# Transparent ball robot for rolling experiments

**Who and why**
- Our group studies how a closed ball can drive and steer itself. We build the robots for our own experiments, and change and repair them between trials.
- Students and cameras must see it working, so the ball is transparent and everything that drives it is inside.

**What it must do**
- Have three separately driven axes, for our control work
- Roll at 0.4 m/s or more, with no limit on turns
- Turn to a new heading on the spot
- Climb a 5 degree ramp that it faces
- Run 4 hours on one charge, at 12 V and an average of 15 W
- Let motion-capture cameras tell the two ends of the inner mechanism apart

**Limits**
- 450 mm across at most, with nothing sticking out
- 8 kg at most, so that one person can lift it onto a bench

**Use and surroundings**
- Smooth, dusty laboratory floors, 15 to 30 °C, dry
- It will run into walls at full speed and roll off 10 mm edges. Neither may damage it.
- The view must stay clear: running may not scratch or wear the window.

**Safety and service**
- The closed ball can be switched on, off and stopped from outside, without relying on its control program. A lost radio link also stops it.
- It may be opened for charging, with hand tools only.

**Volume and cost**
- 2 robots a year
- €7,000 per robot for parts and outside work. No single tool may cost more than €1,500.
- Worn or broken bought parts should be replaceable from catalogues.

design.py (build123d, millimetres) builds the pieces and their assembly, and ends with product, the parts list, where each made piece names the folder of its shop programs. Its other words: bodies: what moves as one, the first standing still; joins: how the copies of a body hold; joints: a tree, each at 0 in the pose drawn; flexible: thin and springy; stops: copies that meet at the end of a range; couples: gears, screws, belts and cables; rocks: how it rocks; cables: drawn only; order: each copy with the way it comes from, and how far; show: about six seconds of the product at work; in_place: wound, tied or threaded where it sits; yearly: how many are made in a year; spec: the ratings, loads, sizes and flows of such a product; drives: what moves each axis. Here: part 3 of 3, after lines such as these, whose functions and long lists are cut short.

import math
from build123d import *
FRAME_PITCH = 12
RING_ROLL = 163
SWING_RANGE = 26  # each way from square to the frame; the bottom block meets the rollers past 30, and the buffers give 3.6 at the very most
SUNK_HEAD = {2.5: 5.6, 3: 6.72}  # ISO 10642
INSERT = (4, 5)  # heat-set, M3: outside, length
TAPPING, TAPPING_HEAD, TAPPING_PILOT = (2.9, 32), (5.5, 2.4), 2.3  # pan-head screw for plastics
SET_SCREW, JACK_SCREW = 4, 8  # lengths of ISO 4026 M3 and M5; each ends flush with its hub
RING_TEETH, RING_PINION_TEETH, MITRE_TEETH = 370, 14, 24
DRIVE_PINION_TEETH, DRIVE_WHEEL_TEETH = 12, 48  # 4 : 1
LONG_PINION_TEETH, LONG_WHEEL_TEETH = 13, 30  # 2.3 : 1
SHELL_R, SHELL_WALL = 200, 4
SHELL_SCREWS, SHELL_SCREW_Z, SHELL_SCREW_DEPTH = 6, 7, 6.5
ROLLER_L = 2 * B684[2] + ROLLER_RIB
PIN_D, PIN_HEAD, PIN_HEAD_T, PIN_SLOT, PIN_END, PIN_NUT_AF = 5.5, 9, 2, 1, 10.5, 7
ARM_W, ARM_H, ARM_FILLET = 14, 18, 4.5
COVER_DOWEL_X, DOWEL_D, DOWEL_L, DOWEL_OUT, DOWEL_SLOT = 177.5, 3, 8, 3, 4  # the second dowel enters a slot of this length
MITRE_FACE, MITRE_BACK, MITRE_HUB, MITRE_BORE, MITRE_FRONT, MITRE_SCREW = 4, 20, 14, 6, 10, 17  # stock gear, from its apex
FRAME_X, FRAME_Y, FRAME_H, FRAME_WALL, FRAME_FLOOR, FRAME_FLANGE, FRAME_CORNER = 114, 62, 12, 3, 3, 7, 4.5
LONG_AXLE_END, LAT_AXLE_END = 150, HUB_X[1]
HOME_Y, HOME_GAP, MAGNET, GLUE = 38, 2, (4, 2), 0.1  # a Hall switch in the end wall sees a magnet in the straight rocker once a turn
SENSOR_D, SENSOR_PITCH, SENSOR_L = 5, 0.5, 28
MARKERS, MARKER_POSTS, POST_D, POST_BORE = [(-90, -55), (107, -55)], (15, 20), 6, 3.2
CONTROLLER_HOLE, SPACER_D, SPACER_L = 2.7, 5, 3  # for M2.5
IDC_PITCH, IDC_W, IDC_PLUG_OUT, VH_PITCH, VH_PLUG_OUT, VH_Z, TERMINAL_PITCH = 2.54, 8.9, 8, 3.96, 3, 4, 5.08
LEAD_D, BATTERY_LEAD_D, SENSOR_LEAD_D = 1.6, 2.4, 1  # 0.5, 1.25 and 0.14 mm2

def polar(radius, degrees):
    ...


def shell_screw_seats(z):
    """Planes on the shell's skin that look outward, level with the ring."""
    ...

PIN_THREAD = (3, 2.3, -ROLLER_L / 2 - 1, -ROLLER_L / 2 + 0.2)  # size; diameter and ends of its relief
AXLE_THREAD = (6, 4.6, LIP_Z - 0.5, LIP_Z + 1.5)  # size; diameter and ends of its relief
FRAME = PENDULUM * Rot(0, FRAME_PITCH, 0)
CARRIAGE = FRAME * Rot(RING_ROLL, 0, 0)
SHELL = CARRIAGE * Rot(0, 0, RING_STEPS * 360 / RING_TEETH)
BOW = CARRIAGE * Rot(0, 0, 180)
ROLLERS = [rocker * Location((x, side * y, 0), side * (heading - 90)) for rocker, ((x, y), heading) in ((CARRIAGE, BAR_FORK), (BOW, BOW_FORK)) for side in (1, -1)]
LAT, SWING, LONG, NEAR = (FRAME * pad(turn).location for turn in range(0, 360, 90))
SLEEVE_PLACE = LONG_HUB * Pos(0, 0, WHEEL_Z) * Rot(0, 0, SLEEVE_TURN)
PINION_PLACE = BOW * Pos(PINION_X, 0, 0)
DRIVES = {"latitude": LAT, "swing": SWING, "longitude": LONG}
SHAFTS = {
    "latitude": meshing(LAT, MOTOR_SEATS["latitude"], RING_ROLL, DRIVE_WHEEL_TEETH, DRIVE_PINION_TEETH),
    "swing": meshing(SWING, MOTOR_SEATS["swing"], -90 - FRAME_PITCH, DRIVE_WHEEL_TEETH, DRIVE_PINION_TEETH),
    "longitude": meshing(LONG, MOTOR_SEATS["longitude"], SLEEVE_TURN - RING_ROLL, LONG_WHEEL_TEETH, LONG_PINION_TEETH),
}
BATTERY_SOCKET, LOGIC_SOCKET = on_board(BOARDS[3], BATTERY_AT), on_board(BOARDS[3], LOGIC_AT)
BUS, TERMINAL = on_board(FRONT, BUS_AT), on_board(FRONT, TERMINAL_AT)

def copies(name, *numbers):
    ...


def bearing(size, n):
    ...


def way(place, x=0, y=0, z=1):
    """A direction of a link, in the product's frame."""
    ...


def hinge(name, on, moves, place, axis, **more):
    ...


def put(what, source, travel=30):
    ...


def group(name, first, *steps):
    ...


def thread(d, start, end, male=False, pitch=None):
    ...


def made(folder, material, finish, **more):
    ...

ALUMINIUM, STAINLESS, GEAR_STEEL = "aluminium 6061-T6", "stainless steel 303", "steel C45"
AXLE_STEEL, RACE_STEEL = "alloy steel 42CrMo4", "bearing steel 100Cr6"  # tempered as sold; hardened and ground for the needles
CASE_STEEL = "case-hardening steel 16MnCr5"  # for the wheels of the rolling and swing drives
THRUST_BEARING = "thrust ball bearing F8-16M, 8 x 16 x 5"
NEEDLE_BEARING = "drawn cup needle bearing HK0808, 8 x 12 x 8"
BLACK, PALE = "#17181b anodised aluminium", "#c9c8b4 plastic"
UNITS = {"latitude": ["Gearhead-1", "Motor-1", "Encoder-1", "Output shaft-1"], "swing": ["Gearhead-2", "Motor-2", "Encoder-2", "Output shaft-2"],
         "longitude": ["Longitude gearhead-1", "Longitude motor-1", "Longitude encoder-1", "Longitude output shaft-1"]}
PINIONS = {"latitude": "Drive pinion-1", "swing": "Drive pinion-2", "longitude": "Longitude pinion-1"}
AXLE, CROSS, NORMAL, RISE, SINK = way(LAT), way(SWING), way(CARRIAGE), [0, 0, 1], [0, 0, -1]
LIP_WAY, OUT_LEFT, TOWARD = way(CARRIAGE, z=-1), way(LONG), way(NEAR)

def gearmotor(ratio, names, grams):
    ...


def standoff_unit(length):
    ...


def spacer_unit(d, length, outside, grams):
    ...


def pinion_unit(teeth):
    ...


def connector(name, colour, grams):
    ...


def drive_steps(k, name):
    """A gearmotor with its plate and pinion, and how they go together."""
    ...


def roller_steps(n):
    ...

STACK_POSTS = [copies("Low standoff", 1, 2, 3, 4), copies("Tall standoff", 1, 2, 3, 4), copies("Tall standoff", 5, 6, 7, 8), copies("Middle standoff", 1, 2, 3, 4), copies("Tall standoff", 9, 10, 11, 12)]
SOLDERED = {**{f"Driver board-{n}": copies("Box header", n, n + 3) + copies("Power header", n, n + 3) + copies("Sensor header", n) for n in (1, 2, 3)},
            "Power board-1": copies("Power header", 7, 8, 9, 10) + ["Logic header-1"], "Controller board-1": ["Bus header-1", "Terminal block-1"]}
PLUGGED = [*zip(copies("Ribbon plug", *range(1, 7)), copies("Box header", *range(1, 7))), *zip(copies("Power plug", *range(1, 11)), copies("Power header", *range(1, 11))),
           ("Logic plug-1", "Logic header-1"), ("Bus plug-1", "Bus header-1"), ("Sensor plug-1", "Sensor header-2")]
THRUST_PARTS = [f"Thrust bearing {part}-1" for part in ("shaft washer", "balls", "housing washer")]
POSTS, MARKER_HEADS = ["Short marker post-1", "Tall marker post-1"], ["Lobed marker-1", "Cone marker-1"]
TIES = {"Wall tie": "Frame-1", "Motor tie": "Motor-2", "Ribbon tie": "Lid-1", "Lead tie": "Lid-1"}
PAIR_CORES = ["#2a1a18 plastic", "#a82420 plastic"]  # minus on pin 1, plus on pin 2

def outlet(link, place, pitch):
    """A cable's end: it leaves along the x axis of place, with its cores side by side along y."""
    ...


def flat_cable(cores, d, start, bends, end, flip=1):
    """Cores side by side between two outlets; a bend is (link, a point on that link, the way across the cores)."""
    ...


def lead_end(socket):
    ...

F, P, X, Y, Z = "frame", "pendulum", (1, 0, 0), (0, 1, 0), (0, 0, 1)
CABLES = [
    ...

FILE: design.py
    *flat_cable(PAIR_CORES[1:] + PAIR_CORES, LEAD_D, lead_end(LOGIC_SOCKET), [
        (P, (-55, -28, -48), (0, -1, 0)), (P, (-54, -32, -80), (0, -1, 0)), (P, (-54, -50, -112), (-0.5, -1, 0)), (P, (-58, -62, -128), (-1, -0.5, 0)), (P, (-66, -73, -110), (-1, 0, 0)),
        (P, (-60, -77, -91), (-1, 0, 1))], outlet(P, TERMINAL * Pos(1, 0, VH_Z), TERMINAL_PITCH), -1),
]

RING_TILT = math.degrees(math.acos(LIP_WAY[2]))
STEER = -math.degrees(math.atan(AXLE[2] / way(CARRIAGE, 0, 1, 0)[2]))
LEVEL, ROLL, LEAD = RING_TILT + RING_ROLL - 180, 180 - RING_TILT, 24
SHOW = [
    ({"longitude": STEER, "latitude": LEVEL, "swing": FRAME_PITCH}, 0.7),
    ({"swing": FRAME_PITCH + LEAD}, 0.4), ({"swing": FRAME_PITCH - LEAD}, 0.6), ({"swing": FRAME_PITCH}, 0.4),
    ({"latitude": LEVEL + LEAD}, 0.4), ({"rock": -ROLL, "latitude": LEVEL + ROLL - LEAD}, 2), ({"latitude": LEVEL + ROLL}, 0.4),
    ({"longitude": STEER + 180}, 1.6),
]

product = {
    "name": "Spherical rolling robot with a three-axis pendulum",
    "yearly": 2,
    "pieces": {
        "Hemisphere": made("hemisphere", "PET", "clear"),  # of the glycol-modified grade, which stays clear when it is formed this thick
        "Gasket": made("gasket", "foam", "white rubber"),  # closed-cell silicone
        "Ring": made("ring", ALUMINIUM, "#252d27 anodised aluminium"),
        "Straight rocker": made("straight_rocker", ALUMINIUM, BLACK),
        "Bow rocker": made("bow_rocker", ALUMINIUM, BLACK),
        "Gear cover": made("gear_cover", "PA12", "#17181b plastic"),
        "Pivot housing": made("pivot_housing", ALUMINIUM, BLACK),
        "Roller": made("roller", "acetal (POM)", "black plastic"),
        "Roller spacer": made("roller_spacer", STAINLESS, "stainless steel"),
        "Roller pin": made("roller_pin", STAINLESS, "stainless steel", threads=[thread(3, (0, 0, PIN_THREAD[2]), (0, 0, -PIN_END), True)]),
        "Roller nut": made("roller_nut", STAINLESS, "stainless steel", threads=[thread(3, (0, 0, -ROLLER_L / 2), (0, 0, -ARM_H / 2 - PIN_HEAD_T))]),
        "Ring pinion": made("ring_pinion", GEAR_STEEL, "blackened steel"),
        "Sleeve": made("sleeve", "phosphor bronze", "phosphor bronze"),
        "Longitude wheel": made("longitude_wheel", GEAR_STEEL, "blackened steel"),
        "Drive wheel": made("drive_wheel", CASE_STEEL, "blackened steel"),
        "Latitude wheel": made("latitude_wheel", CASE_STEEL, "blackened steel"),
        "Frame": made("frame", ALUMINIUM, BLACK),
        "Latitude axle": made("latitude_axle", AXLE_STEEL, "blackened steel", threads=[thread(AXLE_THREAD[0], (0, 0, AXLE_THREAD[3]), (0, 0, LAT_AXLE_END - FRAME_X), True)]),
        "Longitude axle": made("longitude_axle", RACE_STEEL, "steel"),
        "Lobed marker": made("lobed_marker", "PA12", PALE),
        "Cone marker": made("cone_marker", "PA12", PALE),
        "Inner spacer": made("inner_spacer", STAINLESS, "stainless steel"),
        "Outer spacer": made("outer_spacer", STAINLESS, "stainless steel"),
        "Pivot bush": made("pivot_bush", STAINLESS, "stainless steel"),
        "Pivot washer": made("pivot_washer", STAINLESS, "stainless steel"),
        "Latitude plate": made("latitude_plate", ALUMINIUM, BLACK),
        "Longitude plate": made("longitude_plate", ALUMINIUM, BLACK),
        "Swing plate": made("swing_plate", ALUMINIUM, BLACK),
        "Pivot plate": made("pivot_plate", ALUMINIUM, BLACK),
        "Hanger": made("hanger", ALUMINIUM, BLACK),
        "Base plate": made("base_plate", "stainless steel 304", "stainless steel"),
        "Battery box": made("battery_box", "steel DC01", "blackened steel"),
        "Battery pad": made("battery_pad", "foam", "black rubber"),  # closed-cell and self-adhesive
        "Upright": made("upright", ALUMINIUM, "aluminium"),
        "Lid": made("lid", ALUMINIUM, BLACK),
        "Driver board": made("driver_board", "FR4", "black plastic"),
        "Power board": made("power_board", "FR4", "black plastic"),
        "Controller board": made("controller_board", "FR4", "#1f5a32 plastic"),
        **gearmotor(72, ["Gearhead", "Motor", "Encoder", "Output shaft"], 105),
        **gearmotor(4.4, ["Longitude gearhead", "Longitude motor", "Longitude encoder", "Longitude output shaft"], 65),
        "Drive pinion": pinion_unit(DRIVE_PINION_TEETH),
        "Longitude pinion": pinion_unit(LONG_PINION_TEETH),
        "Mitre gear": {"bought": "mitre gear, module 1, 24 teeth, bore 6, with set screw hole", "material": GEAR_STEEL, "finish": "blackened steel",
                       "threads": [thread(3, (MITRE_HUB / 2, 0, -MITRE_SCREW), (MITRE_BORE / 2, 0, -MITRE_SCREW))]},
        "Battery": {"bought": "lithium iron phosphate battery pack 12 V 5 Ah, 10 A, with protection board and thermistor", "material": "ABS and cells", "finish": "#1d1917 plastic", "grams": 680},
        "Short marker post": spacer_unit(3, MARKER_POSTS[0], POST_D, 0.35),
        "Tall marker post": spacer_unit(3, MARKER_POSTS[1], POST_D, 0.45),
        **{f"Bearing {size} {ring} ring": {"bought": f"BEARING {size}"} for size in (608, 684, 686, 6801, 6802) for ring in ("inner", "outer")},
        "Needle cup": {"bought": NEEDLE_BEARING, "material": "case-hardened sheet steel", "finish": "bright steel", "grams": 1.49},
        "Needle cage": {"bought": NEEDLE_BEARING, "material": "bearing steel 100Cr6 needles in a steel cage", "finish": "bright steel", "grams": 1.22},
        **{name[:-2]: {"bought": THRUST_BEARING, "material": RACE_STEEL, "finish": "bright steel", "grams": grams} for name, grams in zip(THRUST_PARTS, (1.6, 0.8, 1.6))},
        "Home sensor": {"bought": "Hall effect proximity switch M5 x 0.5, 28 long, 3 to 24 V, open collector", "material": "stainless steel", "finish": "stainless steel", "grams": 3,
                        "threads": [thread(SENSOR_D, (0, 0, 0), (0, 0, -SENSOR_L), True, SENSOR_PITCH)]},
        "Sensor nut": {"bought": f"ISO4035 M{SENSOR_D}x{SENSOR_PITCH}"},
        "Home magnet": {"bought": "MAGNET {}x{}".format(*MAGNET)},
        "Pinion pin": {"bought": "slotted spring pin ISO 8752 2 x 8, heavy duty, 2.82 kN", "material": "spring steel", "finish": "oiled spring steel", "grams": 0.12, "flexible": True},
        "Stop buffer": {"bought": "rubber sleeve for an 8 mm pin, outside 14, 8 long, 80 Shore A", "material": "rubber NBR", "finish": "black rubber", "grams": 1},
        "Stop post": {"bought": "steel round spacer M4 x 15, plain, outside 8", "material": "steel", "finish": "zinc steel", "grams": 4.2},

        "Floor sleeve": {"bought": "steel round spacer M4 x 35, plain, outside 6", "material": "steel", "finish": "blackened steel", "grams": 3.8},
        **{name: {"bought": "cable tie 2.5 x 140, nylon, 80 N", "material": "PA66", "finish": "black plastic", "grams": 0.3, "flexible": True} for name in TIES},
        # The rims' seats and their shoulders on the ring's collars carry the shell, and these screws, set to 0.1 N m, only keep it on.
        # The O-ring under each head shuts the way past the gasket, and locks the screw; it is drawn as part of the head
        "Shell screw": {"bought": "countersunk sealing screw M2.5 x 8 with silicone O-ring", "material": "stainless steel", "finish": "stainless steel", "grams": 0.4,
                        "threads": [thread(2.5, (0, 0, (2.5 - SUNK_HEAD[2.5]) / 2), (0, 0, -8), True)]},
        # All other threads in metal, but for the lock nuts and the sensor, are set with medium thread locker
        "Gearhead screw": {"bought": "ISO10642 M2.5x8"},
        "Housing screw": {"bought": "ISO4762 M3x10", "finish": "blackened steel"},
        "Cover screw": {"bought": "ISO4762 M3x30", "finish": "blackened steel"},
        "Cover insert": {"bought": f"INSERT M3x{INSERT[1]}"},
        "Board screw": {"bought": "ISO4762 M2.5x10", "finish": "blackened steel"},
        "Marker screw": {"bought": "TAPPING {}x{}".format(*TAPPING), "finish": "blackened steel"},
        "Axle washer": {"bought": "ISO7089 M6"},
        "Axle nut": {"bought": "ISO7040 M6"},
        **{name: {"bought": f"ISO4026 M3x{SET_SCREW}"} for name in ("Axle screw", "Hub screw")},
        "Jack screw": {"bought": f"ISO4026 M5x{JACK_SCREW}"},
        **{name: {"bought": "ISO10642 M3x10", "finish": "blackened steel"} for name in ("Base screw", "Upright screw")},
        **{name: {"bought": "ISO7380 M3x10", "finish": "blackened steel"} for name in ("Plate screw", "Rocker screw", "Hanger screw")},
        "Lid screw": {"bought": "ISO4762 M3x6", "finish": "blackened steel"},
        "Pivot screw": {"bought": "ISO4762 M4x30", "finish": "stainless steel"},
        "Dowel": {"bought": f"ISO2338 {DOWEL_D}x{DOWEL_L}"},
        "Floor screw": {"bought": "ISO7380 M4x40", "finish": "blackened steel"},
        "Stop screw": {"bought": "ISO4762 M4x25", "finish": "blackened steel"},
        "Stop washer": {"bought": "ISO7089 M4"},
        "Stop nut": {"bought": "ISO10511 M4"},
        "Low standoff": standoff_unit(10),
        "Middle standoff": standoff_unit(15),
        "Tall standoff": standoff_unit(20),
        "Board spacer": spacer_unit(2.5, SPACER_L, SPACER_D, 0.05),
        "Box header": connector("box header 2x5, 2.54 mm, angled, keyed", "black", 1.5),
        "Ribbon plug": connector("IDC ribbon plug 2x5, keyed, with strain relief", "#3a4468", 1.6),
        "Bus header": connector("box header 2x15, 2.54 mm, straight, keyed", "#77735f", 3.5),
        "Bus plug": connector("IDC ribbon plug 2x15, keyed, with strain relief", "#8d8770", 4),
        "Power header": connector("JST VH header, 2 poles, side entry, 10 A", "#d8d6cc", 0.8),
        "Power plug": connector("JST VH plug, 2 poles, keyed, 10 A", "#d8d6cc", 0.8),
        "Logic header": connector("JST VH header, 3 poles, side entry, 10 A", "#d8d6cc", 1.1),
        "Logic plug": connector("JST VH plug, 3 poles, keyed, 10 A", "#d8d6cc", 1.1),
        "Sensor header": connector("JST PH header, 3 poles, side entry, 2 A", "#d8d6cc", 0.3),
        "Sensor plug": connector("JST PH plug, 3 poles, keyed, 2 A", "#d8d6cc", 0.2),
        "Terminal block": connector("terminal block, 3 poles, pcb 5.08 mm, 10 A", "#1d4f8f", 3),
    },
    "bodies": {
        "shell": ["Ring-1", "Hemisphere-1", "Hemisphere-2", "Gasket-1", *copies("Shell screw", *range(1, 2 * SHELL_SCREWS + 1))],
        "carriage": ["Straight rocker-1", "Bow rocker-1", "Gear cover-1", "Pivot housing-1", "Latitude wheel-1", "Outer spacer-1", "Home magnet-1", "Bearing 6801 outer ring-1", "Bearing 6802 outer ring-1",
                     *(copy for name in ("Roller pin", "Roller nut", "Roller spacer") for copy in copies(name, 1, 2, 3, 4)),
                     *(copy for name in ("Dowel", "Cover insert", "Cover screw", "Housing screw", "Rocker screw", "Bearing 608 outer ring") for copy in copies(name, 1, 2)),
                     *copies("Bearing 684 inner ring", *range(1, 9)), *copies("Bearing 684 outer ring", 9, 10)],
        **{f"roller {n}": [f"Roller-{n}", *copies("Bearing 684 outer ring", 2 * n - 1, 2 * n)] for n in (1, 2, 3, 4)},
        "ring pinion": ["Ring pinion-1", "Mitre gear-2", "Hub screw-2", *copies("Bearing 684 inner ring", 9, 10)],
        "sleeve": ["Sleeve-1", "Longitude wheel-1", "Mitre gear-1", *copies("Hub screw", 1, 3), "Bearing 6801 inner ring-1", "Bearing 6802 inner ring-1", *copies("Needle cup", 1, 2), THRUST_PARTS[2]],
        "frame": ["Frame-1", "Latitude axle-1", "Longitude axle-1", "Jack screw-1", "Inner spacer-1", "Axle washer-1", "Axle nut-1", "Latitude plate-1", "Swing plate-1", "Longitude plate-1", "Pivot plate-1",
                  "Home sensor-1", "Sensor nut-1", "Wall tie-1", "Motor tie-1", *THRUST_PARTS[:2], *POSTS, *MARKER_HEADS,
                  *(copy for part in ("post", "buffer", "washer", "screw", "nut") for copy in copies(f"Stop {part}", 1, 2)),
                  *(copy for name in ("Axle screw", "Needle cage", "Pivot bush", "Pivot washer", "Pivot screw", "Bearing 608 inner ring", "Bearing 686 inner ring") for copy in copies(name, 1, 2)),
                  *copies("Plate screw", *range(1, 9)), *copies("Gearhead screw", *range(1, 10)), *copies("Marker screw", 1, 2), *(copy for unit in UNITS.values() for copy in unit[:3])],
        **{f"{name} pinion": [UNITS[name][3], PINIONS[name], f"Pinion pin-{k + 1}"] for k, name in enumerate(DRIVES)},
        "pendulum": ["Base plate-1", "Battery-1", "Battery box-1", "Battery pad-1", "Drive wheel-1", "Lid-1", "Ribbon tie-1", "Lead tie-1", *copies("Bearing 686 outer ring", 1, 2),
                     *(copy for name in ("Hanger", "Hanger screw", "Upright") for copy in copies(name, 1, 2)),
                     *(copy for name in ("Base screw", "Floor sleeve", "Floor screw", "Upright screw", "Lid screw", "Board spacer", "Board screw") for copy in copies(name, 1, 2, 3, 4)),
                     *sum(STACK_POSTS, []), *SOLDERED, *sum(SOLDERED.values(), []), *(plug for plug, _ in PLUGGED)],
    },
    "joins": [
        *([header, board, "solder"] for board, headers in SOLDERED.items() for header in headers),
        *([plug, header, "press"] for plug, header in PLUGGED),  # their contacts and latches hold them, and they pull out by hand
        *([ring, f"Roller-{n}", "press"] for n in (1, 2, 3, 4) for ring in copies("Bearing 684 outer ring", 2 * n - 1, 2 * n)),
        *([f"Pinion pin-{k + 1}", piece, "press"] for k, name in enumerate(DRIVES) for piece in (PINIONS[name], UNITS[name][3])),
        *([f"Stop buffer-{n}", f"Stop post-{n}", "press"] for n in (1, 2)),
        *([f"{name}-1", piece, "tie"] for name, piece in TIES.items()),
        ["Home magnet-1", "Straight rocker-1", "glue"],
        ["Battery pad-1", "Battery-1", "glue"],
        *([cup, "Sleeve-1", "press"] for cup in copies("Needle cup", 1, 2)),
        *([dowel, "Bow rocker-1", "press"] for dowel in copies("Dowel", 1, 2)),
        *([insert, "Gear cover-1", "press"] for insert in copies("Cover insert", 1, 2)),
        *([f"Bearing 686 outer ring-{n}", f"Hanger-{n}", "press"] for n in (1, 2)),
    ],
    "joints": [
        hinge("longitude", "shell", "carriage", CARRIAGE, NORMAL),
        hinge("latitude", "carriage", "frame", FRAME, AXLE),
        hinge("swing", "frame", "pendulum", FRAME, CROSS, range=[FRAME_PITCH - SWING_RANGE, FRAME_PITCH + SWING_RANGE]),
        *(hinge(f"roller {n}", "carriage", f"roller {n}", place, NORMAL) for n, place in enumerate(ROLLERS, 1)),
        hinge("ring pinion", "carriage", "ring pinion", PINION_PLACE, NORMAL),
        hinge("sleeve", "carriage", "sleeve", SLEEVE_PLACE, AXLE),
        *(hinge(f"{name} pinion", "frame", f"{name} pinion", SHAFTS[name], CROSS if name == "swing" else AXLE) for name in DRIVES),
    ],
    "stops": [{"joint": "swing", "at": FRAME_PITCH + side * SWING_RANGE, "between": ["Hanger-2", f"Stop buffer-{n}"]} for n, side in ((1, 1), (2, -1))],
    # The longitude train runs through the latitude pivot, so its pinion turns by -30/13 x (sleeve - latitude); the couple has the first term only
    "couples": [
        {"follows": "ring pinion", "drive": "longitude", "ratio": -RING_TEETH / RING_PINION_TEETH, "between": ["Ring pinion-1", "Ring-1"]},
        {"follows": "sleeve", "drive": "ring pinion", "ratio": 1, "between": ["Mitre gear-1", "Mitre gear-2"]},
        {"follows": "longitude pinion", "drive": "sleeve", "ratio": -LONG_WHEEL_TEETH / LONG_PINION_TEETH, "between": ["Longitude pinion-1", "Longitude wheel-1"]},
        {"follows": "latitude pinion", "drive": "latitude", "ratio": DRIVE_WHEEL_TEETH / DRIVE_PINION_TEETH, "between": ["Drive pinion-1", "Latitude wheel-1"]},
        {"follows": "swing pinion", "drive": "swing", "ratio": -DRIVE_WHEEL_TEETH / DRIVE_PINION_TEETH, "between": ["Drive pinion-2", "Drive wheel-1"]},
        *({"follows": f"roller {n}", "drive": "longitude", "between": [f"Roller-{n}", "Ring-1"], "friction": True} for n in (1, 2, 3, 4)),  # idlers, which the load presses on
    ],
    # Each motor gives 24 mN m at its rated 1.6 A, 43 mN m at the driver's limit of 2.9 A, and 7000 rpm; the trains are about 60 % efficient.
    # The pendulum asks 2.3 N m when it lies level; that is 100 N across a gearhead's shaft. With the frame it holds the ball on a slope of 8.5 degrees.
    "drives": [
        {"joint": "longitude", "by": ["Longitude gearhead-1", "Longitude output shaft-1"], "rated": 3.8, "peak": 6.9, "speed": 155, "with": "latitude"},
        {"joint": "latitude", "by": ["Gearhead-1", "Output shaft-1"], "rated": 4, "peak": 7, "speed": 145},
        {"joint": "swing", "by": ["Gearhead-2", "Output shaft-2"], "rated": 4, "peak": 7, "speed": 145},
    ],
    "rocks": {"axis": way(CARRIAGE, *polar(1, STEER), 0), "centre": [0, 0, SHELL_R], "range": [-180, 180]},  # it rolls without end, and in any direction
    "cables": CABLES,
    "order": [
        *(step for k, name in enumerate(DRIVES) for step in drive_steps(k, name)),
        group("sleeve", "Sleeve-1", put("Longitude wheel-1", OUT_LEFT, 50), put("Hub screw-3", way(SLEEVE_PLACE, 1, 0, 0), 10)),
        group("pivot", "Pivot housing-1", put(bearing(6802, 1), AXLE), put(bearing(6801, 1), OUT_LEFT), put("@sleeve", AXLE, 50),
              *(put([f"Needle cup-{n}", f"Needle cage-{n}"], AXLE, 40) for n in (2, 1)), put("Mitre gear-1", OUT_LEFT), put("Hub screw-1", way(SLEEVE_PLACE, 1, 0, 0), 10)),
        group("pinion shaft", "Ring pinion-1", put("Mitre gear-2", LIP_WAY), put("Hub screw-2", way(PINION_PLACE, 1, 0, 0), 10)),
        group("cover", "Gear cover-1", put(copies("Cover insert", 1, 2), NORMAL), put(bearing(684, 10), NORMAL)),
        group("bow", "Bow rocker-1", put(bearing(684, 9), LIP_WAY, 40), put(copies("Dowel", 1, 2), LIP_WAY), put("@pivot", AXLE, 40), put(copies("Housing screw", 1, 2), AXLE),
              put("@pinion shaft", LIP_WAY, 50), put("@cover", LIP_WAY), put(copies("Cover screw", 1, 2), NORMAL, 35)),
        group("bar", "Straight rocker-1", put(bearing(608, 2), OUT_LEFT), put("Outer spacer-1", OUT_LEFT), put("Inner spacer-1", OUT_LEFT), put(bearing(608, 1), OUT_LEFT),
              put("Latitude wheel-1", OUT_LEFT), put(copies("Rocker screw", 1, 2), OUT_LEFT), put("Home magnet-1", OUT_LEFT)),
        *(group(f"roller {n}", f"Roller-{n}", put(bearing(684, 2 * n - 1), LIP_WAY), put(f"Roller spacer-{n}", NORMAL), put(bearing(684, 2 * n), NORMAL)) for n in (1, 2, 3, 4)),
        group("near hanger", "Hanger-1", put(bearing(686, 1), CROSS)),
        group("far hanger", "Hanger-2", put(bearing(686, 2), TOWARD), put("Drive wheel-1", TOWARD), put(copies("Hanger screw", 1, 2), TOWARD)),
        *(group(board, board, put(headers, TOWARD if board.startswith("Controller") else RISE)) for board, headers in SOLDERED.items()),
        group("stack", "Base plate-1",
              *(step for level, layer in zip(STACK_POSTS, [*(f"@{board}" for board in list(SOLDERED)[:4]), "Lid-1"]) for step in (put(level, RISE), put(layer, RISE))),
              put(copies("Lid screw", 1, 2, 3, 4), RISE), put(copies("Upright", 1, 2), RISE), put(copies("Upright screw", 1, 2, 3, 4), SINK),
              put(copies("Board spacer", 1, 2, 3, 4), TOWARD), put("@Controller board-1", TOWARD), put(copies("Board screw", 1, 2, 3, 4), TOWARD)),
        group("box", "Battery box-1", put("Battery-1", RISE), put("Battery pad-1", RISE), put(copies("Floor sleeve", 1, 2, 3, 4), RISE, 40)),
        *(group(f"stop {n}", f"Stop post-{n}", put(f"Stop buffer-{n}", CROSS)) for n in (1, 2)),
        {"put": ["Frame-1"]},
        *(put(f"@{name} drive", way(FRAME), 50) for name in DRIVES), put("Pivot plate-1", TOWARD),
        put("Latitude axle-1", AXLE, 60), put("Longitude axle-1", OUT_LEFT, 60), put("Pivot bush-1", TOWARD), put("Pivot bush-2", CROSS),
        *(put(copies("Plate screw", 2 * k + 1, 2 * k + 2), way(place)) for k, place in enumerate((LAT, SWING, LONG, NEAR))),
        put("Axle screw-2", way(FRAME, z=-1), 10), put("Jack screw-1", OUT_LEFT, 12), put("Home sensor-1", OUT_LEFT), put("Sensor nut-1", AXLE),
        *(put(f"@stop {n}", CROSS) for n in (1, 2)), put(copies("Stop washer", 1, 2), CROSS), put(copies("Stop screw", 1, 2), CROSS), put(copies("Stop nut", 1, 2), TOWARD, 12),
        put(POSTS, way(FRAME)), put(MARKER_HEADS, way(FRAME)), put(copies("Marker screw", 1, 2), way(FRAME, z=-1), 35),
        put("@bar", AXLE, 60), put("Axle washer-1", AXLE), put("Axle nut-1", AXLE), put(THRUST_PARTS, OUT_LEFT, 40), put("@bow", OUT_LEFT, 60),
        {"put": ["Ring-1"], "path": [way(BOW, 1.5, 0, 0), way(BOW, z=80)]},  # its lip passes outside the pinion
        *(step for n in (1, 2, 3, 4) for step in roller_steps(n)),
        put("Axle screw-1", way(FRAME, z=-1), 10),  # once the jack screw has set the rollers' play
        put("@far hanger", CROSS), put("Pivot washer-2", CROSS), put("Pivot screw-2", CROSS, 35), put("@stack", SINK, 120), put(copies("Base screw", 3, 4), SINK),
        put("@near hanger", TOWARD), put("Pivot washer-1", TOWARD), put("Pivot screw-1", TOWARD, 35), put(copies("Base screw", 1, 2), SINK), put("@box", SINK, 60), put(copies("Floor screw", 1, 2, 3, 4), SINK, 60),
        put(copies("Ribbon plug", *range(1, 7)) + copies("Power plug", 1, 2, 3) + ["Sensor plug-1"], [1, 0, 0], 12),
        put(copies("Power plug", *range(4, 11)) + ["Logic plug-1"], [-1, 0, 0], 12), put("Bus plug-1", TOWARD, 12),
        *({"put": [f"{name}-1"], "in_place": "tied"} for name in TIES),
        {"put": ["Gasket-1"], "in_place": "opened"},
        put("Hemisphere-2", LIP_WAY, 210), put("Hemisphere-1", NORMAL, 210),
        *(put(copies("Shell screw", k + 1, k + 1 + SHELL_SCREWS), way(SHELL * seat.location), 12) for k, seat in enumerate(shell_screw_seats(0))),
    ],
    "show": [{"light": True, "seconds": 0.2}, *({"move": move, "seconds": seconds} for move, seconds in SHOW)],
    "spec": {"size": [2 * SHELL_R] * 3, "grams": 7000, "volts": 12, "watts": 15, "run_hours": 4},
}
